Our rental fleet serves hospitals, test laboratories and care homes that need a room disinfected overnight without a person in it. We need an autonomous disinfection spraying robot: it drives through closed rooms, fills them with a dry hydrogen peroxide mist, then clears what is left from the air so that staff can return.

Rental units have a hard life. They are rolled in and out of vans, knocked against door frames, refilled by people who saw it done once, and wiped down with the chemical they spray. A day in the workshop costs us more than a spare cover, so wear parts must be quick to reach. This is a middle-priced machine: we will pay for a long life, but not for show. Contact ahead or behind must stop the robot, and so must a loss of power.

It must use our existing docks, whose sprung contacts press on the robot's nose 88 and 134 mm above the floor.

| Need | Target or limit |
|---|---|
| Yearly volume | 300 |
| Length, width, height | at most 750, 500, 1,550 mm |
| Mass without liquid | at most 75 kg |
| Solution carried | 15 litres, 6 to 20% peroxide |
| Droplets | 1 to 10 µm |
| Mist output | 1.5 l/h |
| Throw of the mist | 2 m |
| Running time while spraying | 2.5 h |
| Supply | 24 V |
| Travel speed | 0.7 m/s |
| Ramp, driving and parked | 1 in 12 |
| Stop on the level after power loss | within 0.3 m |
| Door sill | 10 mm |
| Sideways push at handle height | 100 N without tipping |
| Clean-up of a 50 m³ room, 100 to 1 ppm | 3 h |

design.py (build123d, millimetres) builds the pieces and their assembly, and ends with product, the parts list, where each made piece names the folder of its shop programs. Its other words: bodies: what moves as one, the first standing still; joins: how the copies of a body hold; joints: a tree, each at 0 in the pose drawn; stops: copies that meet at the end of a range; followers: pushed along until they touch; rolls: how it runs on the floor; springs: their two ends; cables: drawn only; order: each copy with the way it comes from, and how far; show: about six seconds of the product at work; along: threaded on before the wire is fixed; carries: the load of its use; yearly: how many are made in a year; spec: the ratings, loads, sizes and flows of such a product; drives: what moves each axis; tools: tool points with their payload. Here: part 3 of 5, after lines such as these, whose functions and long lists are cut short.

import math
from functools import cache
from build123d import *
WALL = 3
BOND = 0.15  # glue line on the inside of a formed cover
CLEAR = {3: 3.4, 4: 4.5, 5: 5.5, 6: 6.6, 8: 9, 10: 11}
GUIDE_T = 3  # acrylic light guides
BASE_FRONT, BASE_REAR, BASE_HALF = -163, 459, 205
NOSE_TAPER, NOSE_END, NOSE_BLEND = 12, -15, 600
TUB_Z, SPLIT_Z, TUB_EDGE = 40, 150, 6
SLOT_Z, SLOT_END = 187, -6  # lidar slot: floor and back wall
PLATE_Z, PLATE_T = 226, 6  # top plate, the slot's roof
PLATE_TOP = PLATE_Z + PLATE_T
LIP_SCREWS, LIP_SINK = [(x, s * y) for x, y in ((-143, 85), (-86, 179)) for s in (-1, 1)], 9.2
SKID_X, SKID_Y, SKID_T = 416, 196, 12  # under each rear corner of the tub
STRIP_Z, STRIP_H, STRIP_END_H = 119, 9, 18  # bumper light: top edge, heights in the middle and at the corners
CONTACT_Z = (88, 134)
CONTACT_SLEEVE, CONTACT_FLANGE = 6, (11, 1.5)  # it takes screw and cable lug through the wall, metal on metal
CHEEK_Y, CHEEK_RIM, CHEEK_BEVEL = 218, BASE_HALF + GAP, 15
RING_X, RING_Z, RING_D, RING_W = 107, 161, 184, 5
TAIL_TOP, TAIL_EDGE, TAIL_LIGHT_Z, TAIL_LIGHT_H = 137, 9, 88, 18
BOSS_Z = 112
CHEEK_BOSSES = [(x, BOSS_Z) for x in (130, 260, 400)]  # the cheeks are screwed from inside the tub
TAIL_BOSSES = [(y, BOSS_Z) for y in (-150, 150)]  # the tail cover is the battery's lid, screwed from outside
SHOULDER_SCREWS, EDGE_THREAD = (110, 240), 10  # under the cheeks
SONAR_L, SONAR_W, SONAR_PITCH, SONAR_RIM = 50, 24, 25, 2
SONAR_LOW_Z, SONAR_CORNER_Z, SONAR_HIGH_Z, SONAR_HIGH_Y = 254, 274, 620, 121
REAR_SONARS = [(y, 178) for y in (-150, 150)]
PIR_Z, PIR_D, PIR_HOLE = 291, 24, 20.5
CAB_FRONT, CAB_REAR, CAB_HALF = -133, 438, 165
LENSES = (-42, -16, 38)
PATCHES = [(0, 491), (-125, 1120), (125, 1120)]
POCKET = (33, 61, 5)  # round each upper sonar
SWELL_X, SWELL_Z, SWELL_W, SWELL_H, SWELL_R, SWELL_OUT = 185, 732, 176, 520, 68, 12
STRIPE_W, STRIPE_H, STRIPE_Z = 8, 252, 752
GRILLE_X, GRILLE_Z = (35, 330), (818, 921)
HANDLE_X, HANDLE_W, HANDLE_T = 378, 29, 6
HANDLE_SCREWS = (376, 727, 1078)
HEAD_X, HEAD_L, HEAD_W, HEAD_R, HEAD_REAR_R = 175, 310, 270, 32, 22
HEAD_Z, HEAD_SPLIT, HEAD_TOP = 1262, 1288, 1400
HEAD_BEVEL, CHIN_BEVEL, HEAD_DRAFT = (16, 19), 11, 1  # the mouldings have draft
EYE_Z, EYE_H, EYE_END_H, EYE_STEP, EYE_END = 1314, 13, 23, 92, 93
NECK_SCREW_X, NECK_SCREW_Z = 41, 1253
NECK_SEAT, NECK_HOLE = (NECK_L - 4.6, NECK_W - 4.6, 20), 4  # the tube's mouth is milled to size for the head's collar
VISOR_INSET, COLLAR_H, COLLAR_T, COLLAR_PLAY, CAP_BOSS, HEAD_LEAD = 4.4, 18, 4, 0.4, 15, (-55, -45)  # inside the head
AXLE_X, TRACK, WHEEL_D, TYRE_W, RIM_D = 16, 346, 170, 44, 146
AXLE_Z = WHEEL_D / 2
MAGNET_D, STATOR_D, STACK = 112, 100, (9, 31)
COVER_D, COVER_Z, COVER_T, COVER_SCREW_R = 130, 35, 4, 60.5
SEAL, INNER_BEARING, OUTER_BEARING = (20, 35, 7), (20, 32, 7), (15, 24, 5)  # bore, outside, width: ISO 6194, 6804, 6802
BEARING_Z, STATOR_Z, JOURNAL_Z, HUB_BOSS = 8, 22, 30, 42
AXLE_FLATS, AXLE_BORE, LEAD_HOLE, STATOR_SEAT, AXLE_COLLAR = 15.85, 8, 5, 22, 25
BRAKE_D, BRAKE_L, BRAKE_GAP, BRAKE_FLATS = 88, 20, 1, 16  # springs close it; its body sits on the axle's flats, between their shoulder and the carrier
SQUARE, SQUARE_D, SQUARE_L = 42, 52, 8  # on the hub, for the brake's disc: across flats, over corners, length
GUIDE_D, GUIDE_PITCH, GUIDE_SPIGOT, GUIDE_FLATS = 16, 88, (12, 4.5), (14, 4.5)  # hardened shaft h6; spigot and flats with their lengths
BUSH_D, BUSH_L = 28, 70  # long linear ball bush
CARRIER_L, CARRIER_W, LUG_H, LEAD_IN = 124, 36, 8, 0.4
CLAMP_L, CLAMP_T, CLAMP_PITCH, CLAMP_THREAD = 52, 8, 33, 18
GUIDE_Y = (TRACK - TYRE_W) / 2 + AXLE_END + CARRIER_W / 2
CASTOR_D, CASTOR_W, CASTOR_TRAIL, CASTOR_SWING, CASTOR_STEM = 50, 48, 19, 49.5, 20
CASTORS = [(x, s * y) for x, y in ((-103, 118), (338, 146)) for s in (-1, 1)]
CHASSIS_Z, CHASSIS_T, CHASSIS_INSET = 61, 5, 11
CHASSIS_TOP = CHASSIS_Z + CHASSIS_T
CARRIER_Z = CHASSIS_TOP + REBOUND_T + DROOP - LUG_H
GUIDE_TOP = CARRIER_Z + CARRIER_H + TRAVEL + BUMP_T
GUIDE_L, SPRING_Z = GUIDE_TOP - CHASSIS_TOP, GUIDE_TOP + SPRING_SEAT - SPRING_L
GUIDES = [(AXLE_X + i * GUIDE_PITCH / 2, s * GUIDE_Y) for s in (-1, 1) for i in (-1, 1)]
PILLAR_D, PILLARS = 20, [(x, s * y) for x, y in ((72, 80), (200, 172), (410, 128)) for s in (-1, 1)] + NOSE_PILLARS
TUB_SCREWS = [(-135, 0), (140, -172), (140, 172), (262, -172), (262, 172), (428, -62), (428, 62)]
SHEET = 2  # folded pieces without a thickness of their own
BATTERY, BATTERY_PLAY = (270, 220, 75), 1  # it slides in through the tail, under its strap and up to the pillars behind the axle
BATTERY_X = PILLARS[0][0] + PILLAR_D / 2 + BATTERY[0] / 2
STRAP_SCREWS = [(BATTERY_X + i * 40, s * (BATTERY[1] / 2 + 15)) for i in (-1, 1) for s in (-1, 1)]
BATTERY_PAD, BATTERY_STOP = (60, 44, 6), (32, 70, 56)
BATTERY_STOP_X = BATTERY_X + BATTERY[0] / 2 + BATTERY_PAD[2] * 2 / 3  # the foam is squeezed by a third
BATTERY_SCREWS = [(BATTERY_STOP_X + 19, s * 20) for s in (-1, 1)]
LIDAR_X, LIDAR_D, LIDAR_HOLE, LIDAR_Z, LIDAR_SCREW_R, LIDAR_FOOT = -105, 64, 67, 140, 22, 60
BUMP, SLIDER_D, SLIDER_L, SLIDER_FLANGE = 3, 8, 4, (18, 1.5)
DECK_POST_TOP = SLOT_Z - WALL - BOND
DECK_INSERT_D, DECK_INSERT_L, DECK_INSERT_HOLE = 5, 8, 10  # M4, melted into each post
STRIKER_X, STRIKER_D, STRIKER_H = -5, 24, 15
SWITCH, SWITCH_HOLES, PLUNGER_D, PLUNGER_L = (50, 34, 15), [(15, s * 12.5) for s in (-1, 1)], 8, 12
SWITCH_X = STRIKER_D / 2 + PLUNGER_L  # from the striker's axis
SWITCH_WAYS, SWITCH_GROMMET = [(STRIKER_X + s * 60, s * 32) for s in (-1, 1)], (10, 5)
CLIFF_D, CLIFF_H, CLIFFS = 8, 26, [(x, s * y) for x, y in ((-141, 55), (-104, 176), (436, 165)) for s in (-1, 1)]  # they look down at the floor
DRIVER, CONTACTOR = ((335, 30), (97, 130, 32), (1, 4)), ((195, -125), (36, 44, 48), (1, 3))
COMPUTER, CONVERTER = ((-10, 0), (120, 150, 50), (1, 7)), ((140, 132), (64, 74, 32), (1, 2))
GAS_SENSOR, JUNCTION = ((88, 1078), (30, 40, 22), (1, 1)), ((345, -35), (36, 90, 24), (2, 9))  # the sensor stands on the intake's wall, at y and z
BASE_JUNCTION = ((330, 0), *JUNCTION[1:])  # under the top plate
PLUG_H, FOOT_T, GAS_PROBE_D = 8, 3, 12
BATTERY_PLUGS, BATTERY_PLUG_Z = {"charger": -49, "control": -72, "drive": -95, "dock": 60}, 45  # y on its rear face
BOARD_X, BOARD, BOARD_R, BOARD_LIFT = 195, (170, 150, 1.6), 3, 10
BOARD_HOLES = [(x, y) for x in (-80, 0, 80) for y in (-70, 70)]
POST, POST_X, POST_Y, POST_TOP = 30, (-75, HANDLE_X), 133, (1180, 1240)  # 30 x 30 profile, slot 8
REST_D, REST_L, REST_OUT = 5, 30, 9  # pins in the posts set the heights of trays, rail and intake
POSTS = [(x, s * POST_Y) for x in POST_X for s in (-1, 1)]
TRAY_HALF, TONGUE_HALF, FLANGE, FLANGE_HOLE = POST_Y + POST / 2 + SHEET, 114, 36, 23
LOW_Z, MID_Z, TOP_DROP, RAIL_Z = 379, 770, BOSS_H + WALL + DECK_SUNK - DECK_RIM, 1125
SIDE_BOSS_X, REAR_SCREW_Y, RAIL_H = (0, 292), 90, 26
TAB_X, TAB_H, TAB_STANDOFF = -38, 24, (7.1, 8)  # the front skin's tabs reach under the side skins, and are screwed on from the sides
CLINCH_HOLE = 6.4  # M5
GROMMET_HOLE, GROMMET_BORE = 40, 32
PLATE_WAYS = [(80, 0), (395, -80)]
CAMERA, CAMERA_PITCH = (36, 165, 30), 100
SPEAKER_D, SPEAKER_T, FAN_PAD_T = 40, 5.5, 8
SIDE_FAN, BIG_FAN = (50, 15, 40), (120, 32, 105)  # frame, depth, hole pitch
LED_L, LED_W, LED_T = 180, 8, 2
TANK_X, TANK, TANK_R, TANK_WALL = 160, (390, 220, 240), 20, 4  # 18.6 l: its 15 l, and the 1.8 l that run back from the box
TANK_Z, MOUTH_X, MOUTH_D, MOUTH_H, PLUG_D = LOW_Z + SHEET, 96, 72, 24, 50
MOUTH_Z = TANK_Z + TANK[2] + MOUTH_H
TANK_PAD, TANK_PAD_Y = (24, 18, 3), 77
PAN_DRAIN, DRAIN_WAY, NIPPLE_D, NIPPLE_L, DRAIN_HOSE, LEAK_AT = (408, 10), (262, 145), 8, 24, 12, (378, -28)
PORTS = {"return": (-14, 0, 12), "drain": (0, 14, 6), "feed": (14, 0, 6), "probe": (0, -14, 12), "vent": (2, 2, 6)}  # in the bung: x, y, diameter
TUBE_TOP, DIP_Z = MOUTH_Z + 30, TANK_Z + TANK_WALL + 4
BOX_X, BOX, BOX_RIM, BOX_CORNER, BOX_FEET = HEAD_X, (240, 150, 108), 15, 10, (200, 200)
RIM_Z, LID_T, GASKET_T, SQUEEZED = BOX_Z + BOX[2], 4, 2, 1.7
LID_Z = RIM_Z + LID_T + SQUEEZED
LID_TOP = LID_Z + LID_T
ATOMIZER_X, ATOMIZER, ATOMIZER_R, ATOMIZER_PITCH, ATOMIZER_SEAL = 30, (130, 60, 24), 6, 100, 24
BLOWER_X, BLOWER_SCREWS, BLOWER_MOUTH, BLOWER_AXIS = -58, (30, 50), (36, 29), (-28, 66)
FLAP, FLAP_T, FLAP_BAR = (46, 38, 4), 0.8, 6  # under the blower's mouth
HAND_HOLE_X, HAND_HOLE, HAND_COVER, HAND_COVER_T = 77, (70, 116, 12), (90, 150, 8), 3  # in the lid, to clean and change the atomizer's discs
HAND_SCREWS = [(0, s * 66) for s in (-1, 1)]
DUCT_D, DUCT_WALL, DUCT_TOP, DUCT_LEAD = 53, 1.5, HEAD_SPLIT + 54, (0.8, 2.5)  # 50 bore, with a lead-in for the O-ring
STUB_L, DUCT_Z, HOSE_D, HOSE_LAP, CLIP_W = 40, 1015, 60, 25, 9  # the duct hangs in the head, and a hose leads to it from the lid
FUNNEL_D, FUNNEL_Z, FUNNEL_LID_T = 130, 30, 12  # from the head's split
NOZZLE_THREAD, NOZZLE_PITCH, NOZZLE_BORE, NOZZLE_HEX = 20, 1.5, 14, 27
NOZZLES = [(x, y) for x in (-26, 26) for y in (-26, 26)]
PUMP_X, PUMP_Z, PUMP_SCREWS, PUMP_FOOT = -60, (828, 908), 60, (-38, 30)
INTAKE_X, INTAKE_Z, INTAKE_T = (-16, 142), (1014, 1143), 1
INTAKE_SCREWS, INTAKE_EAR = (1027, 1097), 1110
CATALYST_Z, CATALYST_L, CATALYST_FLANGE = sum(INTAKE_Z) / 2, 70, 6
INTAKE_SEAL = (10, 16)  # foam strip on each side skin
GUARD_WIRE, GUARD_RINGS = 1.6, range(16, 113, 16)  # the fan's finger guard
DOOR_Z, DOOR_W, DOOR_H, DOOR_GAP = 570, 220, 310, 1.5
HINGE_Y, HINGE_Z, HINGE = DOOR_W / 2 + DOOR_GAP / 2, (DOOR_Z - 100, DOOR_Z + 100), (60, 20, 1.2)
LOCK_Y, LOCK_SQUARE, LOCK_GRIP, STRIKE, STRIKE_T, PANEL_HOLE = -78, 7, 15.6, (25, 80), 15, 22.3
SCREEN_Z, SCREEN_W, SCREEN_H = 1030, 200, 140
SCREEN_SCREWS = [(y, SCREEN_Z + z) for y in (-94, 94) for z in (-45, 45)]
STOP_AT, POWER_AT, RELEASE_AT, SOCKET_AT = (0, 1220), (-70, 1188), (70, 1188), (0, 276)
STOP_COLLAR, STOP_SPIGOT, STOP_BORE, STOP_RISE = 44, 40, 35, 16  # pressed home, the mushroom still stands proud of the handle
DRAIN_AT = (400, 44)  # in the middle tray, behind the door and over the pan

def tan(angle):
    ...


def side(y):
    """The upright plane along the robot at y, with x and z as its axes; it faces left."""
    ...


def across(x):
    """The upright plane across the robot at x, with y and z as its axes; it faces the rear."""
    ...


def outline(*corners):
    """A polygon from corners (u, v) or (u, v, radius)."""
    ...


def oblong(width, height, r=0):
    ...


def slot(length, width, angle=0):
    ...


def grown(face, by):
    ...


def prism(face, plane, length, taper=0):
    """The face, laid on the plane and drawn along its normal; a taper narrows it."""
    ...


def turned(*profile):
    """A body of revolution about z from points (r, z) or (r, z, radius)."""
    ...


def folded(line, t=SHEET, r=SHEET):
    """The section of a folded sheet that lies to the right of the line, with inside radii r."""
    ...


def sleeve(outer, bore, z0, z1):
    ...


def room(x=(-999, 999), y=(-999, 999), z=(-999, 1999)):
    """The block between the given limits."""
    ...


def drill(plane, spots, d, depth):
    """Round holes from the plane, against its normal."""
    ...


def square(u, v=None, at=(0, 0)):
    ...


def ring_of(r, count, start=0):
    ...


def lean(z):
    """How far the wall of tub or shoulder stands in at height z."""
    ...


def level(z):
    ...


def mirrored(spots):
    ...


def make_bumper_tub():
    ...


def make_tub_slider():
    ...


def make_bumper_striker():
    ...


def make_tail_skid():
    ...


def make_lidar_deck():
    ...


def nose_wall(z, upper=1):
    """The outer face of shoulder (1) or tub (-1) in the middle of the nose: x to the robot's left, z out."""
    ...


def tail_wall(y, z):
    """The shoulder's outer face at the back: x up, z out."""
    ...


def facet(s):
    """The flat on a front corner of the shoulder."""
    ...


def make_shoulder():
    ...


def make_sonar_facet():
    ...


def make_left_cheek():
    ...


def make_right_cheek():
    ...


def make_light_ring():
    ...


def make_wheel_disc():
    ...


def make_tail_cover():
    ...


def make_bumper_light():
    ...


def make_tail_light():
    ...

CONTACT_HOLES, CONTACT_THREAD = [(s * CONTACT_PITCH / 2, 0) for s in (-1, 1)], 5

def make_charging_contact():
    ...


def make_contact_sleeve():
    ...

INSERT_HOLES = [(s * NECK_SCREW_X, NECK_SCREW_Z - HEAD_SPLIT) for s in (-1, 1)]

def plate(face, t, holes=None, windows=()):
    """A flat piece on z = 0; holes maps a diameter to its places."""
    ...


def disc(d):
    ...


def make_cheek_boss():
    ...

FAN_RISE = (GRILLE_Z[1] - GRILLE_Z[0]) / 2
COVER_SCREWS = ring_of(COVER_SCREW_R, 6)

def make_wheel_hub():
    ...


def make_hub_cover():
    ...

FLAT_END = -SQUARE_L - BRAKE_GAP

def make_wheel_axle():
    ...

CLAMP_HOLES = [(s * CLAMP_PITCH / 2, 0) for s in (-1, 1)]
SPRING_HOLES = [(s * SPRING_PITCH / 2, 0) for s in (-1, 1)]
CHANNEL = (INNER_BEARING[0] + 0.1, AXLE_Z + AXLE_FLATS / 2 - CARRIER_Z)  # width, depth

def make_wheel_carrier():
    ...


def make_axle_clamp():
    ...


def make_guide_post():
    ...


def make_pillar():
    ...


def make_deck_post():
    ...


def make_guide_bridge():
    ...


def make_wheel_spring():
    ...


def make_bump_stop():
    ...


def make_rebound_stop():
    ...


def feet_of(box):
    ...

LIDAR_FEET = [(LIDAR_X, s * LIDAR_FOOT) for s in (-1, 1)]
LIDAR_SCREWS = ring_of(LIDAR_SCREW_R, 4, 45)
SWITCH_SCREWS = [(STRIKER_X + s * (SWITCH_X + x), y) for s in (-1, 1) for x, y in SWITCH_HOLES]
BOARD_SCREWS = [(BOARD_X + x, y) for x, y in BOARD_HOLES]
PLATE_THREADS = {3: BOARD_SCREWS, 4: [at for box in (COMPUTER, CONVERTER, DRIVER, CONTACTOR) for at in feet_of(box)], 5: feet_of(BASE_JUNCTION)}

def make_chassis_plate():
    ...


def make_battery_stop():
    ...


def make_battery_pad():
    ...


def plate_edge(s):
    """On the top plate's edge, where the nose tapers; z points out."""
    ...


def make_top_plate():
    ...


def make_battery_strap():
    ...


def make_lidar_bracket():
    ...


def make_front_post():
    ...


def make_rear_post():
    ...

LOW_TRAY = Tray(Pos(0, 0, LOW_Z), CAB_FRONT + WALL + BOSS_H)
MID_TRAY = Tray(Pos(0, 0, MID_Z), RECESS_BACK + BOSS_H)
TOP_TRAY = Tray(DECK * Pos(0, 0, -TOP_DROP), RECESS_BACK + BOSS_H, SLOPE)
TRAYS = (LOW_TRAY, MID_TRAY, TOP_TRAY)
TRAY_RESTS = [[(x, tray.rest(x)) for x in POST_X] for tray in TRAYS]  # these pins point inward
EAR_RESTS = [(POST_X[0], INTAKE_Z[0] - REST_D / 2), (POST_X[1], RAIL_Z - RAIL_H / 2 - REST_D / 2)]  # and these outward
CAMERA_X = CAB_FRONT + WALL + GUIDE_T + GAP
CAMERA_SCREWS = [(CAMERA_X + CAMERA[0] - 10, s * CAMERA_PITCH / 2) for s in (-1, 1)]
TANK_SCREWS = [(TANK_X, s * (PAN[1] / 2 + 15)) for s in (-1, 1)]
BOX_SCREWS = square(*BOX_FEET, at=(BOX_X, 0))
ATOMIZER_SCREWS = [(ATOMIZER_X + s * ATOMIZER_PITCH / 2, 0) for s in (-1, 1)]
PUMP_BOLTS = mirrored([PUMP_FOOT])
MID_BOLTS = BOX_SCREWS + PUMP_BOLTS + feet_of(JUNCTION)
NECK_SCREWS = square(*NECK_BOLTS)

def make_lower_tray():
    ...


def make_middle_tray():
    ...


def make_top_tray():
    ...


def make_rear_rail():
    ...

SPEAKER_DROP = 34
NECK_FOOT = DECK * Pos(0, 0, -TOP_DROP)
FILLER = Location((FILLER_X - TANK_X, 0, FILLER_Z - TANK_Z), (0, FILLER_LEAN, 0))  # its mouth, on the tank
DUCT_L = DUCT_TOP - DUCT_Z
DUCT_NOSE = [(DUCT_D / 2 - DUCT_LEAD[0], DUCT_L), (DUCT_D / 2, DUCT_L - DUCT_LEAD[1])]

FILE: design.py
def make_mist_duct():
    return turned((DUCT_D / 2 - DUCT_WALL, 0), (DUCT_D / 2 - DUCT_WALL, DUCT_L), *DUCT_NOSE, (DUCT_D / 2, 0))


FUNNEL_TOP = HEAD_TOP - HEAD_SPLIT - WALL - FUNNEL_LID_T
SOCKET_R, O_RING_Z = DUCT_D / 2 + 0.15, FUNNEL_Z + 10
FUNNEL_R, FUNNEL_WALL, THROAT_Z = FUNNEL_D / 2, 7, DUCT_TOP - HEAD_SPLIT + 2
FUNNEL_OUTSIDE = [(SOCKET_R + FUNNEL_WALL, FUNNEL_Z), (SOCKET_R + FUNNEL_WALL, THROAT_Z - 4), (FUNNEL_R, FUNNEL_TOP - 12), (FUNNEL_R, FUNNEL_TOP)]
FUNNEL_INSIDE = [(FUNNEL_R - FUNNEL_WALL, FUNNEL_TOP), (FUNNEL_R - FUNNEL_WALL, FUNNEL_TOP - 9), (SOCKET_R, THROAT_Z)]
FUNNEL_SOCKET = [(SOCKET_R + 1, FUNNEL_Z), (SOCKET_R, FUNNEL_Z + 2)]
O_RING_GROOVE = (DUCT_D / 2 + 1.6, O_RING_Z - 1.5, O_RING_Z + 1.5)  # radius, from, to


def make_distributor():
    r, z0, z1 = O_RING_GROOVE
    return turned(*FUNNEL_OUTSIDE, *FUNNEL_INSIDE, (SOCKET_R, z1), (r, z1), (r, z0), (SOCKET_R, z0), *FUNNEL_SOCKET[::-1])


LID_SPIGOT = [(FUNNEL_R - FUNNEL_WALL - 0.1, -3), (FUNNEL_R - FUNNEL_WALL - 0.1, 0), (FUNNEL_R, 0)]


def make_distributor_lid():
    with BuildPart() as p:
        add(turned((0, -3), *LID_SPIGOT, (FUNNEL_R, FUNNEL_LID_T), (0, FUNNEL_LID_T)))
        add(drill(level(FUNNEL_LID_T), NOZZLES, NOZZLE_THREAD, FUNNEL_LID_T + 3), mode=Mode.SUBTRACT)
    return p.part


NOZZLE_H, NOZZLE_L, NOZZLE_RELIEF, NOZZLE_RELIEF_R = 6, 17, 3, 8.9


def make_nozzle():
    r = NOZZLE_THREAD / 2
    with BuildPart() as p:
        with BuildSketch():
            RegularPolygon(NOZZLE_HEX / 2, 6, major_radius=False)
        extrude(amount=NOZZLE_H)
        add(turned((0, -NOZZLE_L), (r - 1, -NOZZLE_L), (r, 1 - NOZZLE_L), (r, -NOZZLE_RELIEF), (NOZZLE_RELIEF_R, -NOZZLE_RELIEF), (NOZZLE_RELIEF_R, 0), (0, 0)))
        add(drill(level(NOZZLE_H), [(0, 0)], NOZZLE_BORE, NOZZLE_H + NOZZLE_L), mode=Mode.SUBTRACT)
    return p.part


def make_pump_bracket():
    top = PUMP_Z[1] - MID_Z + 42
    with BuildPart() as p:
        add(prism(folded([(PUMP_X + 36, 0), (PUMP_X, 0), (PUMP_X, top)]), side(42), 84))
        add(drill(level(SHEET), PUMP_BOLTS, CLEAR[5], SHEET), mode=Mode.SUBTRACT)
        add(drill(across(PUMP_X + SHEET), [(0, z - MID_Z) for z in PUMP_Z], 38, SHEET), mode=Mode.SUBTRACT)
        add(drill(across(PUMP_X + SHEET), [(0, z - MID_Z + s * PUMP_SCREWS / 2) for z in PUMP_Z for s in (-1, 1)], CLEAR[4], SHEET), mode=Mode.SUBTRACT)
    return p.part


def make_control_board():
    return plate(oblong(*BOARD[:2], BOARD_R), BOARD[2], {3.2: BOARD_HOLES})


# Bought parts, to their outer sizes

BUTTON_HEADS = {3: (5.7, 1.65), 4: (7.6, 2.2), 5: (9.5, 2.75), 6: (10.5, 3.3), 8: (14, 4.4)}  # ISO 7380
WASHER, POST_WASHER = (7, 3.2, 0.5), (16, 8.4, 1.6)  # ISO 7089, M3 and M8


def hexagon(across_flats, z0, z1):
    return prism(outline(*ring_of(across_flats / math.sqrt(3), 6)), level(z0), z1 - z0)


@cache
def screw(d, length):
    head, high = BUTTON_HEADS[d]
    with BuildPart() as p:
        add(turned((0, -length), (0.39 * d, -length), (d / 2, 0.11 * d - length), (d / 2, 0), (head / 2, 0), (head / 2, 0.15 * high), (0.42 * head, 0.55 * high), (0.22 * head, high), (0, high)))
        add(hexagon(0.6 * d, 0.35 * high, high), mode=Mode.SUBTRACT)
    return p.part


@cache
def sunk_screw(d, length):
    with BuildPart() as p:
        add(turned((0, -length), (0.4 * d, -length), (d / 2, 0.1 * d - length), (d / 2, -0.62 * d), (1.12 * d, 0), (0, 0)))
        add(hexagon(0.6 * d, -0.4 * d, 0), mode=Mode.SUBTRACT)
    return p.part


@cache
def tapping(d, length):
    with BuildPart() as p:
        add(turned((0, -length), (0.1 * d, -length), (d / 2, 0.8 * d - length), (d / 2, 0), (0.95 * d, 0), (0.95 * d, 0.48 * d), (0.62 * d, 0.83 * d), (0, 0.83 * d)))
        with Locations(*(Location((0, 0, 0.83 * d), (0, 0, a)) for a in (0, 90))):
            Box(d, 0.2 * d, 0.8 * d, mode=Mode.SUBTRACT)
    return p.part


@cache
def nut(d, across_flats, high):
    return hexagon(across_flats, 0, high) - drill(level(high), [(0, 0)], d, high)


@cache
def lock_nut(d, across_flats, high, overall):
    return nut(d, across_flats, high) + sleeve(0.9 * across_flats, d, high, overall)


@cache
def clinch_nut():
    return turned((2.5, -0.9), (CLINCH_HOLE / 2, -0.9), (CLINCH_HOLE / 2, 0), (4.35, 0), (4.35, 2), (2.5, 2))


def make_rest_pin():
    r = REST_D / 2 + 0.005  # m6
    return turned((0, 0), (r - 0.5, 0), (r, 0.5), (r, REST_L - 0.5), (r - 0.5, REST_L), (0, REST_L))


def make_thumb_screw():
    return turned((0, -8), (2, -8), (2.5, -7.5), (2.5, 0), (5, 0), (5, 7.5), (10, 7.5), (10, 11.5), (0, 11.5))


def standoff(d, across_flats, length, stem):
    with BuildPart() as p:
        add(hexagon(across_flats, 0, length))
        Cylinder(d / 2, stem, align=(Align.CENTER, Align.CENTER, Align.MAX))
        add(drill(level(length), [(0, 0)], d, 0.7 * length), mode=Mode.SUBTRACT)
    return p.part


@cache
def slot_nut():
    """For the 8 slot; z = 0 is the profile's face, and y runs along the slot."""
    half = [(3.9, -0.4), (3.9, -2.2), (7.5, -2.2), (7.5, -5), (5.4, -7.2)]
    with BuildPart() as p:
        add(prism(outline(*half, *((-u, v) for u, v in reversed(half))), side(10), 16))
        with Locations((0, 7, -7.2)):  # the sprung ball keeps it where it is put
            Sphere(1.8)
        add(drill(Plane.XY, [(0, 0)], 6, 8), mode=Mode.SUBTRACT)
    return p.part


def grommet(hole, bore, t):
    r, lip = hole / 2, 0.075 * hole
    return turned((bore / 2, -t - 2), (r + lip, -t - 2), (r + lip, -t), (r, -t), (r, 0), (r + lip, 0), (r + lip, 2), (bore / 2, 2))


def bearing_ring(sizes, outer):
    bore, d, width = sizes
    wall = 0.16 * (d - bore)
    return sleeve(d, bore + 2 * wall + 0.4, 0, width) if outer else sleeve(bore + 2 * wall, bore, 0, width)


def make_shaft_seal():
    bore, d, width = SEAL[0], SEAL[1] + 0.2, SEAL[2]  # its rubber rim is sold oversize
    return turned((bore / 2, 0), (d / 2, 0), (d / 2, width), (d / 2 - 1.5, width), (d / 2 - 1.5, 2), (bore / 2 + 2, 2), (bore / 2 + 2, width - 1), (bore / 2, width - 1))


def make_tyre():
    return turned((RIM_D / 2 + 0.02, 0), (WHEEL_D / 2, 0, 6), (WHEEL_D / 2, TYRE_W, 6), (RIM_D / 2 + 0.02, TYRE_W))


def make_motor_stator():
    z0, z1 = STACK
    with BuildPart() as p:
        add(turned((STATOR_SEAT / 2, STATOR_Z), (30, STATOR_Z), (30, z0), (STATOR_D / 2, z0), (STATOR_D / 2, z1), (30, z1), (30, JOURNAL_Z - 1), (STATOR_SEAT / 2, JOURNAL_Z - 1)))
        with Locations((0, 0, (z0 + z1) / 2)), PolarLocations(STATOR_D / 2, 27):
            Box(4, 2.5, z1 - z0, mode=Mode.SUBTRACT)
    return p.part


def make_motor_winding():
    with BuildPart() as p:
        add(sleeve(STATOR_D - 6, 66, 0, 3))
        fillet(p.edges().group_by(Axis.Z)[-1], 2)
    return p.part


def make_magnet_ring():
    with BuildPart() as p:
        add(sleeve(MAGNET_D - 0.04, STATOR_D + 1, *STACK))
        with Locations((0, 0, sum(STACK) / 2)), PolarLocations(STATOR_D / 2, 30):
            Box(5.5, 1.5, STACK[1] - STACK[0], mode=Mode.SUBTRACT)
    return p.part


def make_encoder_ring():
    return sleeve(52, HUB_BOSS + 0.04, 4, 15)


def make_encoder_reader():
    with BuildPart() as p:
        with Locations((23, 0, STATOR_Z)):
            Box(11, 16, 6, align=(Align.CENTER, Align.CENTER, Align.MAX))
    return p.part


def make_bush():
    return sleeve(BUSH_D - 0.03, GUIDE_D + 0.03, 0, BUSH_L)


def make_brake_body():
    r, inner, face, back = BRAKE_D / 2, SQUARE_D / 2 + 1.5, -BRAKE_GAP, -BRAKE_GAP - BRAKE_L
    with BuildPart() as p:
        add(turned((0, back), (r, back), (r, face), (inner, face), (inner, face - 1.8), (r - 5, face - 1.8), (r - 5, face - 5.8), (inner, face - 5.8), (inner, FLAT_END), (0, FLAT_END)))
        with BuildSketch():
            Circle(CHANNEL[0] / 2)
            Rectangle(BRAKE_D, BRAKE_FLATS, mode=Mode.INTERSECT)
        extrude(amount=back, mode=Mode.SUBTRACT)
    return p.part


def make_brake_disc():
    with BuildPart() as p:
        with BuildSketch(level(-BRAKE_GAP - 1.9)):
            Circle(BRAKE_D / 2 - 6)
            Rectangle(SQUARE + 0.1, SQUARE + 0.1, mode=Mode.SUBTRACT)
        extrude(amount=-3.8)
    return p.part


def make_bumper_switch():
    """Its nose is at x = 0, and it hangs under z = 0."""
    with BuildPart() as p:
        Box(*SWITCH, align=(Align.MIN, Align.CENTER, Align.MAX))
        add(drill(Plane.XY, SWITCH_HOLES, CLEAR[4], SWITCH[2]), mode=Mode.SUBTRACT)
        add(drill(across(24), [(0, -SWITCH[2] / 2)], PLUNGER_D + 0.1, 24), mode=Mode.SUBTRACT)
    return p.part


def make_bumper_plunger():
    return prism(Pos(0, -SWITCH[2] / 2) * disc(PLUNGER_D), across(-PLUNGER_L), PLUNGER_L + 20)


def make_cliff_sensor():
    with BuildPart() as p:
        add(turned((0, -CHASSIS_T - 2), (CLIFF_D / 2, -CHASSIS_T - 2), (CLIFF_D / 2, CLIFF_H), (0, CLIFF_H)))
        add(hexagon(12, 0, 4))
    return p.part


def make_leak_sensor():
    return plate(oblong(16, 26, 3), 10)

def make_pan_nipple():
    r = NIPPLE_D / 2
    return turned((r - 1, 1.5), (r + 6, 1.5), (r + 6, 0), (r, 0), (r, -NIPPLE_L), (r - 1, -NIPPLE_L))


HOSE_Z = LID_Z + STUB_L - HOSE_LAP, DUCT_Z + HOSE_LAP


def make_duct_hose():
    return sleeve(HOSE_D, DUCT_D - 1, 0, HOSE_Z[1] - HOSE_Z[0])


def make_hose_clip():
    with BuildPart() as p:
        add(sleeve(HOSE_D + 1, HOSE_D - 0.4, -CLIP_W / 2, CLIP_W / 2))
        with Locations((0, HOSE_D / 2)):
            Box(20, 9, CLIP_W, align=(Align.CENTER, Align.MIN, Align.CENTER))
    return p.part


def make_intake_seal():
    width, t = INTAKE_SEAL
    rim = oblong(INTAKE_X[1] - INTAKE_X[0], INTAKE_Z[1] - INTAKE_Z[0], width - 2)
    return plate(grown(rim, width / 2), t, windows=[grown(rim, -width / 2)])


def make_castor_stem():
    with BuildPart() as p:
        add(turned((0, -25), (4, -25), (4, -3), (5, -3), (5, CASTOR_STEM - 1), (4, CASTOR_STEM), (0, CASTOR_STEM)))
        add(hexagon(16, -3, 0))
    return p.part


def make_castor_hood():
    axle, gap = (CASTOR_TRAIL, CASTOR_D / 2 - CHASSIS_Z), 15
    with BuildPart() as p:
        with BuildSketch(Plane.XZ), Locations(axle):
            Circle(CASTOR_D / 2 + 3)
            Rectangle(3 * CASTOR_D, 3 * CASTOR_D, rotation=35, align=(Align.CENTER, Align.MAX), mode=Mode.SUBTRACT)
        extrude(amount=CASTOR_W / 2 - 0.5, both=True)
        add(turned((0, -28), (9, -28), (9, -3.2), (0, -3.2)))
        for y in (gap / 2, -CASTOR_W / 2):
            add(drill(side(y), [axle], CASTOR_D + 2, (CASTOR_W - gap) / 2), mode=Mode.SUBTRACT)
        add(drill(side(-gap / 2), [axle], 30, gap))
        add(drill(side(4 - CASTOR_W / 2), [axle], 6, CASTOR_W - 8))
        add(drill(Plane.XY, [(0, 0)], 8.2, 25.2), mode=Mode.SUBTRACT)
    return p.part


def make_castor_wheel():
    r, w = CASTOR_D / 2, CASTOR_W / 2
    return turned((3.1, 7.8), (r, 7.8, 2.5), (r, w, 2.5), (18, w), (18, w - 1.5), (6, w - 1.5), (6, w), (0, w), (0, w - 3.9), (3.1, w - 3.9))


def fan_frame(size, depth, pitch):
    with BuildPart() as p:
        add(plate(oblong(size, size, 4), depth, {size - 2.8: [(0, 0)], 4.3: square(pitch)}))
        add(turned((0, 0), (size / 4, 0), (size / 4, 2.2), (1.5, 2.2), (1.5, depth / 2), (0, depth / 2)))
        with Locations((0, 0, 1.1)), PolarLocations(size * 0.36, 3):
            Box(size * 0.25, 2.5, 2.2)
    return p.part


def make_fan_guard():
    eyes = square(BIG_FAN[2])
    with BuildPart() as p:
        with BuildSketch():
            for d in reversed(GUARD_RINGS):
                Circle((d + GUARD_WIRE) / 2)
                Circle((d - GUARD_WIRE) / 2, mode=Mode.SUBTRACT)
            for angle in (-45, 45):
                Rectangle(math.dist(eyes[0], eyes[3]), 2 * GUARD_WIRE, rotation=angle)
            with Locations(*eyes):
                Circle(CLEAR[4] / 2 + GUARD_WIRE)
                Circle(CLEAR[4] / 2, mode=Mode.SUBTRACT)
        extrude(amount=GUARD_WIRE)
    return p.part


def fan_rotor(size, depth, _):
    with BuildPart() as p:
        add(turned((1.6, 2.8), (size / 4, 2.8), (size / 4, depth - 0.5), (0, depth - 0.5), (0, depth / 2 + 0.1), (1.6, depth / 2 + 0.1)))
        with Locations((0, 0, depth / 2 + 1.2)), PolarLocations(size * 0.335, 7):
            Box(size * 0.21, depth * 0.85, 0.9, rotation=(50, 0, 0))
    return p.part


def plug_spots(box):
    _, (length, width, _), (rows, count) = box
    return [(length * ((i + 0.5) / rows - 0.5), width * ((j + 0.5) / count - 0.5)) for i in range(rows) for j in range(count)]


def footed_box(box, hole=CLEAR[4], fins=0):
    _, (length, width, height), (_, count) = box
    with BuildPart() as p:
        add(plate(oblong(min(length, 60), width + 28, 4), FOOT_T, {hole: [(0, s * (width / 2 + 7)) for s in (-1, 1)]}))
        add(prism(oblong(length, width, 3), Plane.XY, height))
        if fins:
            with Locations((0, 0, height)), GridLocations(length / (fins + 1), 0, fins, 1):
                Box(length / (fins + 1) / 2, width, 12, mode=Mode.SUBTRACT)
        with Locations(*((x, y, height) for x, y in plug_spots(box))):
            Box(14, min(14, width / count - 2), 2 * PLUG_H)
    return p.part


def make_peroxide_sensor():
    with BuildPart() as p:
        add(footed_box(GAS_SENSOR, CLEAR[5]))
        Cylinder(GAS_PROBE_D / 2, 30, align=(Align.CENTER, Align.CENTER, Align.MAX))
    return p.part


def make_battery():
    with BuildPart() as p:
        Box(*BATTERY, align=(Align.CENTER, Align.CENTER, Align.MIN))
        fillet(p.edges(), 4)
        with Locations(*((BATTERY[0] / 2, y, BATTERY_PLUG_Z) for y in BATTERY_PLUGS.values())):
            Box(2 * PLUG_H, 22, 14)
    return p.part


def make_lidar_base():
    with BuildPart() as p:
        add(turned((0, 0), (LIDAR_D / 2, 0), (LIDAR_D / 2, SLOT_Z - LIDAR_Z + 3), (0, SLOT_Z - LIDAR_Z + 3)))
        add(drill(level(8), LIDAR_SCREWS, 3, 8), mode=Mode.SUBTRACT)
    return p.part


def make_lidar_head():
    z0, z1 = SLOT_Z - LIDAR_Z + 3.1, PLATE_Z - LIDAR_Z - 4
    with BuildPart() as p:
        add(turned((0, z0), (LIDAR_D / 2 - 2, z0), (LIDAR_D / 2 - 2, z1, 4), (0, z1)))
        add(drill(across(8 - LIDAR_D / 2), [(s * 9, z0 + 15) for s in (-1, 1)], 12, 8), mode=Mode.SUBTRACT)
    return p.part


def make_depth_camera():
    depth, width, height = CAMERA
    with BuildPart() as p:
        add(prism(oblong(width, height, 8), across(0), depth))
        add(drill(across(1.5), [(y, 0) for y in LENSES], 11, 1.5), mode=Mode.SUBTRACT)
        add(drill(across(1.5), [(y, 0) for y in LENSES], 7, 1.5))
        add(drill(level(8 - height / 2), [(x - CAMERA_X, y) for x, y in CAMERA_SCREWS], 4, 8), mode=Mode.SUBTRACT)
    return p.part


def make_sonar():
    with BuildPart() as p:
        add(prism(slot(SONAR_L, SONAR_W, 90), Plane.XY, 3, 15))
        add(prism(slot(SONAR_L - 2 * SONAR_RIM, SONAR_W - 2 * SONAR_RIM, 90), Plane.XY, -18))
        with Locations(*((0, s * SONAR_PITCH / 2) for s in (-1, 1))):
            add(sleeve(19, 16, 1, 3), mode=Mode.SUBTRACT)
    return p.part


def make_presence_sensor():
    r = PIR_D / 2
    return turned((0, -16), (r - 2, -16), (r - 2, 0), (r, 0), (r, 1.5), (r - 3, 6, 6), (2, 8), (0, 8))


def make_speaker():
    r = SPEAKER_D / 2
    return turned((0, -1.5), (r - 2, -0.5), (r - 2, 0), (r, 0), (r, -2), (r - 6, -3.5), (11, -3.5), (11, -SPEAKER_T), (0, -SPEAKER_T))


def make_led_strip():
    return plate(oblong(LED_L, LED_W), LED_T)


def make_led_ring():
    return sleeve(RING_D - 6, RING_D - 6 - 2 * LED_W, -LED_T, 0)


def make_touch_computer():
    with BuildPart() as p:
        add(prism(oblong(SCREEN_W, SCREEN_H, 6), Plane.XY, 8))
        add(prism(oblong(SCREEN_W - 24, SCREEN_H - 24, 4), Plane.XY, -38))
        add(prism(oblong(156, 90), level(7), 1), mode=Mode.SUBTRACT)
        add(drill(level(6.5), [(y, z - SCREEN_Z) for y, z in SCREEN_SCREWS], 4, 6.5), mode=Mode.SUBTRACT)
    return p.part


def panel_part(front, *rear):
    """A part for a 22.3 panel hole: its outline in front of the panel, and behind its M22 thread."""
    return turned(*front, (14.7, 0), (11, 0), (11, -13), *rear)


def make_stop_body():
    return panel_part([(0, 2), (7.1, 2), (7.1, 11), (13.5, 11), (14.7, 9)], (10, -13), (10, -47), (0, -47))


def make_stop_head():
    return turned((0, 7), (7, 7), (7, 20), (20, 20), (20, 32, 4), (10, 39), (0, 39))


def make_power_button():
    return panel_part([(0, 3), (9, 3), (9, 2), (13.5, 2)], (9, -13), (9, -32), (0, -32))


def make_charge_socket():
    return panel_part([(0, -4), (8, -4), (8, 6), (11, 6), (11, 2), (14.7, 2)], (8, -13), (8, -24), (0, -24))


def make_drain_coupling():
    return panel_part([(2, 8), (6, 8), (6, 18), (10, 18), (10, 3), (14.7, 3)], (3, -13), (3, -30), (2, -30))


def make_lock_body():
    return panel_part([(7.1, 3), (13, 3)], (11, -WALL - LOCK_GRIP), (7.1, -WALL - LOCK_GRIP))


TONGUE_Z, KNOB_H = -WALL - LOCK_GRIP - 0.05, 26


def make_lock_plug():
    with BuildPart() as p:
        add(turned((0, TONGUE_Z), (7, TONGUE_Z), (7, 3.1), (9, 3.1), (9, KNOB_H), (0, KNOB_H)))
        add(prism(slot(44, 7, 90), level(KNOB_H), -14))
        add(prism(oblong(LOCK_SQUARE, LOCK_SQUARE), level(TONGUE_Z), 0.2 - SHEET))
        add(drill(level(TONGUE_Z + 9), [(0, 0)], 5, 11), mode=Mode.SUBTRACT)
        with Locations((0, 0, KNOB_H)):
            Box(2, 9, 10, mode=Mode.SUBTRACT)
    return p.part


def hinge_leaf(s):
    """The door's leaf (-1) or the cover's (1); the pin runs along y, 3 above the leaves' seat."""
    length, width, t = HINGE
    with BuildPart() as p:
        add(plate(Pos(s * (width + 3.2) / 2, 0) * oblong(width - 3.2, length), t, {CLEAR[4]: [(s * 12, k * 20) for k in (-1, 1)]}))
        for k in range(s < 0, 5, 2):
            y = (k - 2.5) * length / 5 + 0.1
            add(drill(side(y), [(0, 3)], 6, length / 5 - 0.2))
            add(room(x=sorted((0, s * 4)), y=(y, y + length / 5 - 0.2), z=(0, t)))
        add(drill(side(-length / 2 + 0.1), [(0, 3)], 3.1 if s < 0 else 3, length - 0.2), mode=Mode.SUBTRACT if s < 0 else Mode.ADD)
    return p.part


def make_atomizer():
    length, width, height = ATOMIZER
    with BuildPart() as p:
        add(prism(oblong(length, width, ATOMIZER_R), Plane.XY, height))
        add(drill(level(height), [(x, y) for x in (-42, 0, 42) for y in (-14, 14)], 20, 3), mode=Mode.SUBTRACT)
        add(drill(level(10), [(x - ATOMIZER_X, y) for x, y in ATOMIZER_SCREWS], 4, 10), mode=Mode.SUBTRACT)
    return p.part


def make_blower_case():
    (length, width), (x, z) = BLOWER_MOUTH, BLOWER_AXIS
    with BuildPart() as p:
        for wall, mode in ((2, Mode.ADD), (0, Mode.SUBTRACT)):
            if wall:
                add(plate(oblong(length + 12, BLOWER_SCREWS[1] + 12, 4), 3, {CLEAR[4]: square(*BLOWER_SCREWS)}))
            add(drill(side(-width / 2 - wall), [(x, z)], 2 * (length / 2 - x - 1 + wall), width + 2 * wall), mode=mode)
            add(prism(oblong(length + 2 * wall, width + 2 * wall), Plane.XY, z + wall), mode=mode)
        add(drill(side(-width / 2 - 2), [(x, z)], 54, 2), mode=Mode.SUBTRACT)
        add(drill(side(width / 2 - 2), [(x, z)], 30, 2))
    return p.part


def make_blower_wheel():
    half = BLOWER_MOUTH[1] / 2 - 2.1
    with BuildPart() as p:
        add(turned((0, -half), (37, -half), (37, 1.5 - half), (16, 1.5 - half), (14, 5), (0, 5)))
        with PolarLocations(32, 16):
            Box(9, 1, 2 * half, rotation=(0, 0, 25))
    return p.part


def make_catalyst():
    size, _, pitch = BIG_FAN
    with BuildPart() as p:
        add(plate(oblong(size, size, 4), CATALYST_FLANGE, {4: square(pitch)}))
        Cylinder(size / 2 - 1, CATALYST_L, align=(Align.CENTER, Align.CENTER, Align.MIN))
        with BuildSketch(), HexLocations(5, 13, 11):
            RegularPolygon(4.4, 6, major_radius=False)
        cells = [f for f in p.pending_faces if f.center().length < size / 2 - 7]
        extrude(cells, amount=CATALYST_L, mode=Mode.SUBTRACT)
    return p.part


def make_pump_body():
    """The flange seats on z = 0, with the head above and the gearmotor below; both hose tails point along -x."""
    with BuildPart() as p:
        add(plate(slot(PUMP_SCREWS + 12, 22, 90), 6, {4: [(0, s * PUMP_SCREWS / 2) for s in (-1, 1)]}))
        add(turned((0, -62), (18, -62), (18, 0), (25, 0), (25, 26), (0, 26)))
        add(drill(across(-15), [(s * 14, 16) for s in (-1, 1)], 6, 22))
        add(drill(level(26), [(0, 0)], 38, 18), mode=Mode.SUBTRACT)
    return p.part


def make_pump_rotor():
    with BuildPart() as p:
        add(turned((0, 8.1), (15, 8.1), (15, 11), (4, 11), (4, 25), (0, 25)))
        add(drill(level(24), ring_of(11, 3), 11, 14))
    return p.part


def make_level_probe():
    r = PORTS["probe"][2] / 2
    return turned((0, DIP_Z - MOUTH_Z + 6), (r, DIP_Z - MOUTH_Z + 6), (r, 6), (r + 2, 6), (r + 2, 26), (0, 26))


def make_o_ring():
    with BuildPart() as p:
        Torus(DUCT_D / 2 + 0.5, 1)
    return p.part


# ---- Places ----

FLIP = Rot(180, 0, 0)
LEFT_RIGHT = (-1, 1)


def on(plane, spots):
    """Places on a plane, with z along its normal."""
    return [plane.location * Pos(u, v) for u, v in spots]


def under(plane, spots):
    return [place * FLIP for place in on(plane, spots)]


def outward(y, spots):
    """Places on the left and then on the right, y from the middle, with z pointing out."""
    return on(side(-y), spots) + under(side(y), spots)


def inward(y, spots):
    return under(side(-y), spots) + on(side(y), spots)


def forward(x, spots):
    return [Location((x, y, z), (0, -90, 0)) * Rot(0, 0, -90) for y, z in spots]


WHEELS = [Location((AXLE_X, s * (TRACK - TYRE_W) / 2, AXLE_Z), (-90 * s, 0, 0)) for s in LEFT_RIGHT]
CARRIERS = [Pos(AXLE_X, s * GUIDE_Y, CARRIER_Z) for s in LEFT_RIGHT]
CLAMP_Z = AXLE_Z - AXLE_FLATS / 2 - CLAMP_T
SPRINGS = [(AXLE_X + x, s * GUIDE_Y) for s in LEFT_RIGHT for x, _ in SPRING_HOLES]
SWITCHES = [Location((STRIKER_X, 0, CHASSIS_Z), (0, 0, a)) * Pos(SWITCH_X, 0) for a in (180, 0)]
SKIDS = [side(y).location * Pos(SKID_X, TUB_Z) for y in (SKID_T - SKID_Y, SKID_Y)]
CASTOR_PLACES = on(level(CHASSIS_Z), CASTORS)
LIDAR = Pos(LIDAR_X, 0, LIDAR_Z)
NOSE_ANGLE = math.degrees(math.atan2(NOSE_TAPER, NOSE_END - BASE_FRONT))
DECK_POSTS = [place * Rot(0, 0, a) for place, a in zip(on(level(DECK_POST_TOP), LIP_SCREWS), (180, 180, -90 - NOSE_ANGLE, 90 + NOSE_ANGLE))]
RINGS = outward(CHEEK_Y, [(RING_X, RING_Z)])
FACETS = [facet(s).location for s in LEFT_RIGHT]
SONARS = [nose_wall(SONAR_LOW_Z).location * Rot(0, 0, 90), *FACETS, *forward(CAB_FRONT + POCKET[2], [(s * SONAR_HIGH_Y, SONAR_HIGH_Z) for s in LEFT_RIGHT]),
          *(tail_wall(*at).location for at in REAR_SONARS)]
SLEEVES = [p for z in CONTACT_Z for p in on(nose_wall(z, -1).offset(-WALL), CONTACT_HOLES)]
TUB_IN = WALL + lean(BOSS_Z - 4)  # inner face of the tub under the cheek screws
BUMPER_LED_X = BASE_FRONT + WALL + lean(STRIP_Z - STRIP_END_H - 4) + 0.02 + GUIDE_T
TAIL_IN = BASE_REAR + CHEEK_Y - BASE_HALF - WALL - BOND
SKIN_IN = CAB_HALF - WALL - BOND
STRIPE_Y = CAB_HALF + SWELL_OUT
EAR_SPOTS = [(x, tray.z(x)) for tray in TRAYS for x in POST_X] + [(POST_X[1], RAIL_Z)] + [(POST_X[0], z) for z in INTAKE_SCREWS]
RESTS = [place for rests in TRAY_RESTS for place in outward(POST_Y - POST / 2 - REST_OUT, rests)] + inward(POST_Y + POST / 2 + REST_OUT, EAR_RESTS)
HANDLE_SPOTS = [(HANDLE_X, z) for z in HANDLE_SCREWS]
SIDE_SPOTS = [(x, tray.z(x)) for tray in TRAYS for x in SIDE_BOSS_X]
TAB_SPOTS = [(TAB_X, tray.z(TAB_X)) for tray in TRAYS]
SPEAKER_X, SPEAKER_SPOTS = POST_X[0] - POST / 2, [(s * POST_Y, PATCHES[1][1]) for s in LEFT_RIGHT]
SPEAKER_BOLTS = [(y, z - SPEAKER_DROP) for y, z in SPEAKER_SPOTS]
FAN_PADS = [Location((x, s * SKIN_IN, sum(GRILLE_Z) / 2), (90 * s, 0, 0)) for s in LEFT_RIGHT for x in GRILLE_X]
FANS = [pad * Pos(0, s * FAN_RISE, FAN_PAD_T) for pad in FAN_PADS for s in (-1, 1)]
PAD_Z = TANK_Z + TANK_R + TANK_PAD[1] / 2
END_PADS = [(s * TANK_PAD_Y, PAD_Z) for s in LEFT_RIGHT]
TANK_PADS = [*outward(TANK[1] / 2, [(TANK_X + s * TANK[0] / 3, PAD_Z) for s in (-1, 1)]), *forward(TANK_X - TANK[0] / 2, END_PADS), *on(across(TANK_X + TANK[0] / 2), END_PADS)]
BUNG, FILLER_PLUG = Pos(MOUTH_X, 0, MOUTH_Z), Pos(TANK_X, 0, TANK_Z) * FILLER
MIST = Pos(BOX_X, 0, 0)
BLOWER = MIST * Pos(BLOWER_X, 0, LID_TOP)
BLOWER_HUB = BLOWER * Location((BLOWER_AXIS[0], 0, BLOWER_AXIS[1]), (90, 0, 0))
INTAKE_FACE = INTAKE_X[0] - SHEET
CATALYST_FAN, CATALYST = (across(x).location * Pos(0, CATALYST_Z) for x in (INTAKE_FACE - BIG_FAN[1], INTAKE_X[0]))
GAS_PLACE = forward(INTAKE_FACE, [GAS_SENSOR[0]])[0]
TRAY_SCREWS = on(level(LOW_Z + SHEET), TANK_SCREWS) + on(level(MID_Z + SHEET), BOX_SCREWS + PUMP_BOLTS)
FOOT_SCREWS = on(level(MID_Z + FOOT_T), feet_of(JUNCTION)) + forward(INTAKE_FACE - FOOT_T, feet_of(GAS_SENSOR)) + under(level(PLATE_Z - FOOT_T), feet_of(BASE_JUNCTION))
FLAP_SEAT = MIST * Pos(BLOWER_X, 0, LID_Z - FLAP_T) * FLIP
HAND = MIST * Pos(HAND_HOLE_X, 0, LID_TOP)
PUMPS = forward(PUMP_X, [(0, z) for z in PUMP_Z])
HEAD = Pos(HEAD_X, 0, HEAD_SPLIT)
COLLAR_SPOTS = [(HEAD_X + x, HEAD_SPLIT + z) for x, z in INSERT_HOLES]
COLLAR_FACE = NECK_SEAT[1] / 2 - COLLAR_PLAY - (HEAD_Z - NECK_SCREW_Z) * tan(HEAD_DRAFT)
BACK, BACK_IN = across(CAB_REAR), across(CAB_REAR - WALL)
COLLAR, POWER, RELEASE, SOCKET, LOCK = on(BACK, [STOP_AT, POWER_AT, RELEASE_AT, SOCKET_AT, (LOCK_Y, DOOR_Z)])
STOP, DRAIN = COLLAR * Pos(0, 0, STOP_RISE), Pos(*DRAIN_AT, MID_Z - SHEET) * FLIP
PANEL_NUTS = [place * Pos(0, 0, -t) * FLIP for place, t in ((STOP, WALL), (POWER, WALL), (SOCKET, WALL), (DRAIN, SHEET), (LOCK, WALL), (RELEASE, WALL))]
HINGES = on(BACK, [(HINGE_Y, z) for z in HINGE_Z])
LEDS = [*on(across(BUMPER_LED_X), [(0, STRIP_Z - STRIP_H / 2)]), *forward(TAIL_IN - GUIDE_T, [(0, TAIL_LIGHT_Z)]),
        *(place * Rot(0, 0, 90) for place in inward(STRIPE_Y - GUIDE_T, [(SWELL_X, STRIPE_Z)])),
        *on(across(HEAD_X - HEAD_L / 2 + VISOR_INSET + GUIDE_T), [(0, EYE_Z + EYE_H / 2)])]


def footed(box, z):
    return Pos(*box[0], z)


def times(piece, places):
    return [place * piece for place in places]


if __name__ == "__main__":
    assembly = Compound(children=[
        Pos(0, 0, CHASSIS_Z) * make_chassis_plate(),  # Chassis plate-1
        *times(make_castor_stem(), CASTOR_PLACES),  # Castor stem
        *times(make_castor_hood(), CASTOR_PLACES),  # Castor hood
        *times(make_castor_wheel(), [c * Location((CASTOR_TRAIL, 0, CASTOR_D / 2 - CHASSIS_Z), (-90 * s, 0, 0)) for c in CASTOR_PLACES for s in LEFT_RIGHT]),  # Castor wheel
        *times(lock_nut(10, 16, 8.4, 11.4), on(level(CHASSIS_TOP), CASTORS)),  # Castor nut
        *times(make_wheel_hub(), WHEELS),  # Wheel hub
        *times(make_hub_cover(), WHEELS),  # Hub cover
        *times(screw(4, 10), [w * p for w in WHEELS for p in on(level(COVER_Z + COVER_T), COVER_SCREWS)]),  # Hub screw
        *times(make_tyre(), WHEELS),  # Tyre
        *times(make_magnet_ring(), WHEELS),  # Motor magnet ring
        *times(make_motor_stator(), WHEELS),  # Motor stator
        *times(make_motor_winding(), [w * p for w in WHEELS for p in (Pos(0, 0, STACK[0]) * FLIP, Pos(0, 0, STACK[1]))]),  # Motor winding
        *times(make_encoder_ring(), WHEELS),  # Encoder ring
        *times(make_encoder_reader(), WHEELS),  # Encoder reader
        *times(make_shaft_seal(), WHEELS),  # Shaft seal
        *times(bearing_ring(INNER_BEARING, False), [w * Pos(0, 0, BEARING_Z) for w in WHEELS]),  # Hub bearing inner ring
        *times(bearing_ring(INNER_BEARING, True), [w * Pos(0, 0, BEARING_Z) for w in WHEELS]),  # Hub bearing outer ring
        *times(bearing_ring(OUTER_BEARING, False), [w * Pos(0, 0, JOURNAL_Z) for w in WHEELS]),  # Cover bearing inner ring
        *times(bearing_ring(OUTER_BEARING, True), [w * Pos(0, 0, JOURNAL_Z) for w in WHEELS]),  # Cover bearing outer ring
        *times(make_wheel_axle(), WHEELS),  # Wheel axle
        *times(make_brake_body(), WHEELS),  # Brake body
        *times(make_brake_disc(), WHEELS),  # Brake disc
        *times(make_wheel_carrier(), CARRIERS),  # Wheel carrier
        *times(make_axle_clamp(), on(level(CLAMP_Z), mirrored([(AXLE_X, GUIDE_Y)]))),  # Axle clamp
        *times(screw(6, 20), [c * p for c in CARRIERS for p in under(level(CLAMP_Z - CARRIER_Z), CLAMP_HOLES)]),  # Clamp screw
        *times(make_bush(), on(level(CARRIER_Z + LUG_H), GUIDES)),  # Guide bush
        *times(make_guide_post(), on(level(CHASSIS_TOP), GUIDES)),  # Guide post
        *times(make_rebound_stop(), on(level(CHASSIS_TOP), GUIDES)),  # Rebound stop
        *times(make_bump_stop(), under(level(GUIDE_TOP), GUIDES)),  # Bump stop
        *times(make_wheel_spring(), on(level(SPRING_Z), SPRINGS)),  # Wheel spring
        *times(make_guide_bridge(), on(level(GUIDE_TOP), mirrored([(AXLE_X, GUIDE_Y)]))),  # Guide bridge
        *times(sleeve(*POST_WASHER[:2], 0, POST_WASHER[2]), under(level(CHASSIS_Z), GUIDES)),  # Post washer
        *times(screw(8, 20), under(level(CHASSIS_Z - POST_WASHER[2]), GUIDES) + under(level(CHASSIS_Z), PILLARS)),  # Chassis bolt
        *times(screw(8, 20), on(level(GUIDE_TOP + CHASSIS_T), GUIDES)),  # Bridge bolt
        *times(make_pillar(), on(level(CHASSIS_TOP), PILLARS)),  # Pillar
        *times(standoff(5, 10, CHASSIS_Z - TUB_Z - SLIDER_L, CHASSIS_T), under(level(CHASSIS_Z), TUB_SCREWS)),  # Tub standoff
        *times(make_bumper_switch(), SWITCHES),  # Bumper switch
        *times(make_bumper_plunger(), SWITCHES),  # Bumper plunger
        *times(screw(4, 20), under(level(CHASSIS_Z - SWITCH[2]), SWITCH_SCREWS)),  # Switch screw
        *times(grommet(*SWITCH_GROMMET, CHASSIS_T), on(level(CHASSIS_TOP), SWITCH_WAYS)),  # Switch grommet
        *times(make_cliff_sensor(), on(level(CHASSIS_TOP), CLIFFS)),  # Cliff sensor
        Pos(BATTERY_X, 0, CHASSIS_TOP) * make_battery(),  # Battery-1
        Pos(BATTERY_STOP_X, 0, CHASSIS_TOP) * make_battery_stop(),  # Battery stop-1
        forward(BATTERY_STOP_X, [(0, CHASSIS_TOP + BATTERY_STOP[2] / 2)])[0] * make_battery_pad(),  # Battery pad-1
        Pos(BATTERY_X, 0, CHASSIS_TOP) * make_battery_strap(),  # Battery strap-1
        *times(screw(5, 8), on(level(CHASSIS_TOP + SHEET), STRAP_SCREWS)),  # Battery screw
        *times(make_thumb_screw(), on(level(CHASSIS_TOP + SHEET), BATTERY_SCREWS) + [HAND * p for p in on(level(SQUEEZED + HAND_COVER_T), HAND_SCREWS)]),  # Thumb screw
        footed(DRIVER, PLATE_TOP) * footed_box(DRIVER, fins=9),  # Wheel driver-1
        footed(CONTACTOR, PLATE_TOP) * footed_box(CONTACTOR),  # Contactor-1
        Pos(LIDAR_X, 0, CHASSIS_TOP) * make_lidar_bracket(),  # Lidar bracket-1
        LIDAR * make_lidar_base(),  # Lidar base-1
        LIDAR * make_lidar_head(),  # Lidar head-1
        *times(screw(3, 8), [LIDAR * p for p in under(level(-SHEET), LIDAR_SCREWS)]),  # Lidar screw
        *times(screw(4, 8), on(level(CHASSIS_TOP + SHEET), LIDAR_FEET) + on(level(PLATE_TOP + FOOT_T), PLATE_THREADS[4])),  # Unit screw
        *times(make_deck_post(), DECK_POSTS),  # Deck post
        *times(sleeve(DECK_INSERT_D, 4, -DECK_INSERT_L, 0), DECK_POSTS),  # Deck insert
        Location() * make_lidar_deck(),  # Lidar deck-1
        *times(sunk_screw(4, 10), on(level(SLOT_Z), LIP_SCREWS)),  # Lidar deck screw
        Pos(0, 0, PLATE_Z) * make_top_plate(),  # Top plate-1
        *times(screw(3, 6), [Pos(0, 0, PLATE_Z) * plate_edge(s).location for s in LEFT_RIGHT]),  # Edge screw
        *times(screw(8, 20), on(level(PLATE_TOP), PILLARS)),  # Pillar bolt
        *times(grommet(GROMMET_HOLE, GROMMET_BORE, PLATE_T), on(level(PLATE_TOP), [*PLATE_WAYS, DRAIN_WAY])),  # Plate grommet
        *times(make_front_post(), on(level(PLATE_TOP), POSTS[:2])),  # Front post
        *times(make_rear_post(), on(level(PLATE_TOP), POSTS[2:])),  # Rear post
        *times(screw(8, 25), under(level(PLATE_Z), POSTS)),  # Post bolt
        *times(slot_nut(), outward(TRAY_HALF - SHEET, EAR_SPOTS + HANDLE_SPOTS) + forward(SPEAKER_X, SPEAKER_BOLTS)),  # Slot nut
        *times(make_rest_pin(), RESTS),  # Rest pin
        footed(COMPUTER, PLATE_TOP) * footed_box(COMPUTER, fins=11),  # Navigation computer-1

        footed(CONVERTER, PLATE_TOP) * footed_box(CONVERTER, fins=6),  # Converter-1
        *times(standoff(3, 5.5, BOARD_LIFT, PLATE_T), on(level(PLATE_TOP), BOARD_SCREWS)),  # Board standoff
        Pos(BOARD_X, 0, PLATE_TOP + BOARD_LIFT) * make_control_board(),  # Control board-1
        *times(screw(3, 6), on(level(PLATE_TOP + BOARD_LIFT + BOARD[2]), BOARD_SCREWS)),  # Board screw
        Location() * make_shoulder(),  # Shoulder-1
        *times(make_sonar_facet(), FACETS),  # Sonar facet
        *times(make_sonar(), SONARS),  # Sonar
        nose_wall(PIR_Z).location * make_presence_sensor(),  # Presence sensor-1
        *times(screw(3, 10), outward(BASE_HALF - lean(PLATE_Z), [(x, PLATE_Z + PLATE_T / 2) for x in SHOULDER_SCREWS])),  # Shoulder screw
        Location() * make_bumper_tub(),  # Bumper tub-1
        Location() * make_bumper_light(),  # Bumper light-1
        Pos(STRIKER_X, 0, TUB_Z + WALL) * make_bumper_striker(),  # Bumper striker-1
        *times(make_tail_skid(), SKIDS),  # Tail skid
        *times(make_charging_contact(), [nose_wall(z, -1).location for z in CONTACT_Z]),  # Charging contact
        *times(make_contact_sleeve(), SLEEVES),  # Contact sleeve
        *times(screw(3, 8), [p * Pos(0, 0, -CONTACT_FLANGE[1]) * FLIP for p in SLEEVES]),  # Contact screw
        Location() * make_left_cheek(),  # Left cheek-1
        Location() * make_right_cheek(),  # Right cheek-1
        *times(make_light_ring(), RINGS),  # Light ring
        *times(make_wheel_disc(), RINGS),  # Wheel disc
        *times(make_led_ring(), [r * Pos(0, 0, -WALL - 2) for r in RINGS]),  # LED ring
        Location() * make_tail_cover(),  # Tail cover-1
        Location() * make_tail_light(),  # Tail light-1
        *times(make_cheek_boss(), inward(CHEEK_Y - WALL - BOND, CHEEK_BOSSES) + forward(TAIL_IN, TAIL_BOSSES)),  # Cheek boss
        *times(tapping(4.2, 13), inward(BASE_HALF - TUB_IN, CHEEK_BOSSES) + on(across(TAIL_IN + BOND + WALL), TAIL_BOSSES)),  # Cheek screw
        *times(make_tub_slider(), on(level(TUB_Z), TUB_SCREWS)),  # Tub slider
        *times(screw(5, 12), under(level(TUB_Z - SLIDER_FLANGE[1]), TUB_SCREWS)),  # Tub screw
        *times(make_led_strip(), LEDS),  # LED strip
        LOW_TRAY.place * make_lower_tray(),  # Lower tray-1
        MID_TRAY.place * make_middle_tray(),  # Middle tray-1
        TOP_TRAY.place * make_top_tray(),  # Top tray-1
        Pos(0, 0, RAIL_Z) * make_rear_rail(),  # Rear rail-1
        *times(screw(6, 10), outward(TRAY_HALF, EAR_SPOTS) + forward(SPEAKER_X - SHEET, SPEAKER_BOLTS)),  # Frame screw
        *times(clinch_nut(), under(level(LOW_Z - SHEET), TANK_SCREWS) + under(level(MID_Z - SHEET), MID_BOLTS) + [NECK_FOOT * p for p in under(level(-SHEET), NECK_SCREWS)] + on(across(INTAKE_X[0]), feet_of(GAS_SENSOR))),  # Tray nut
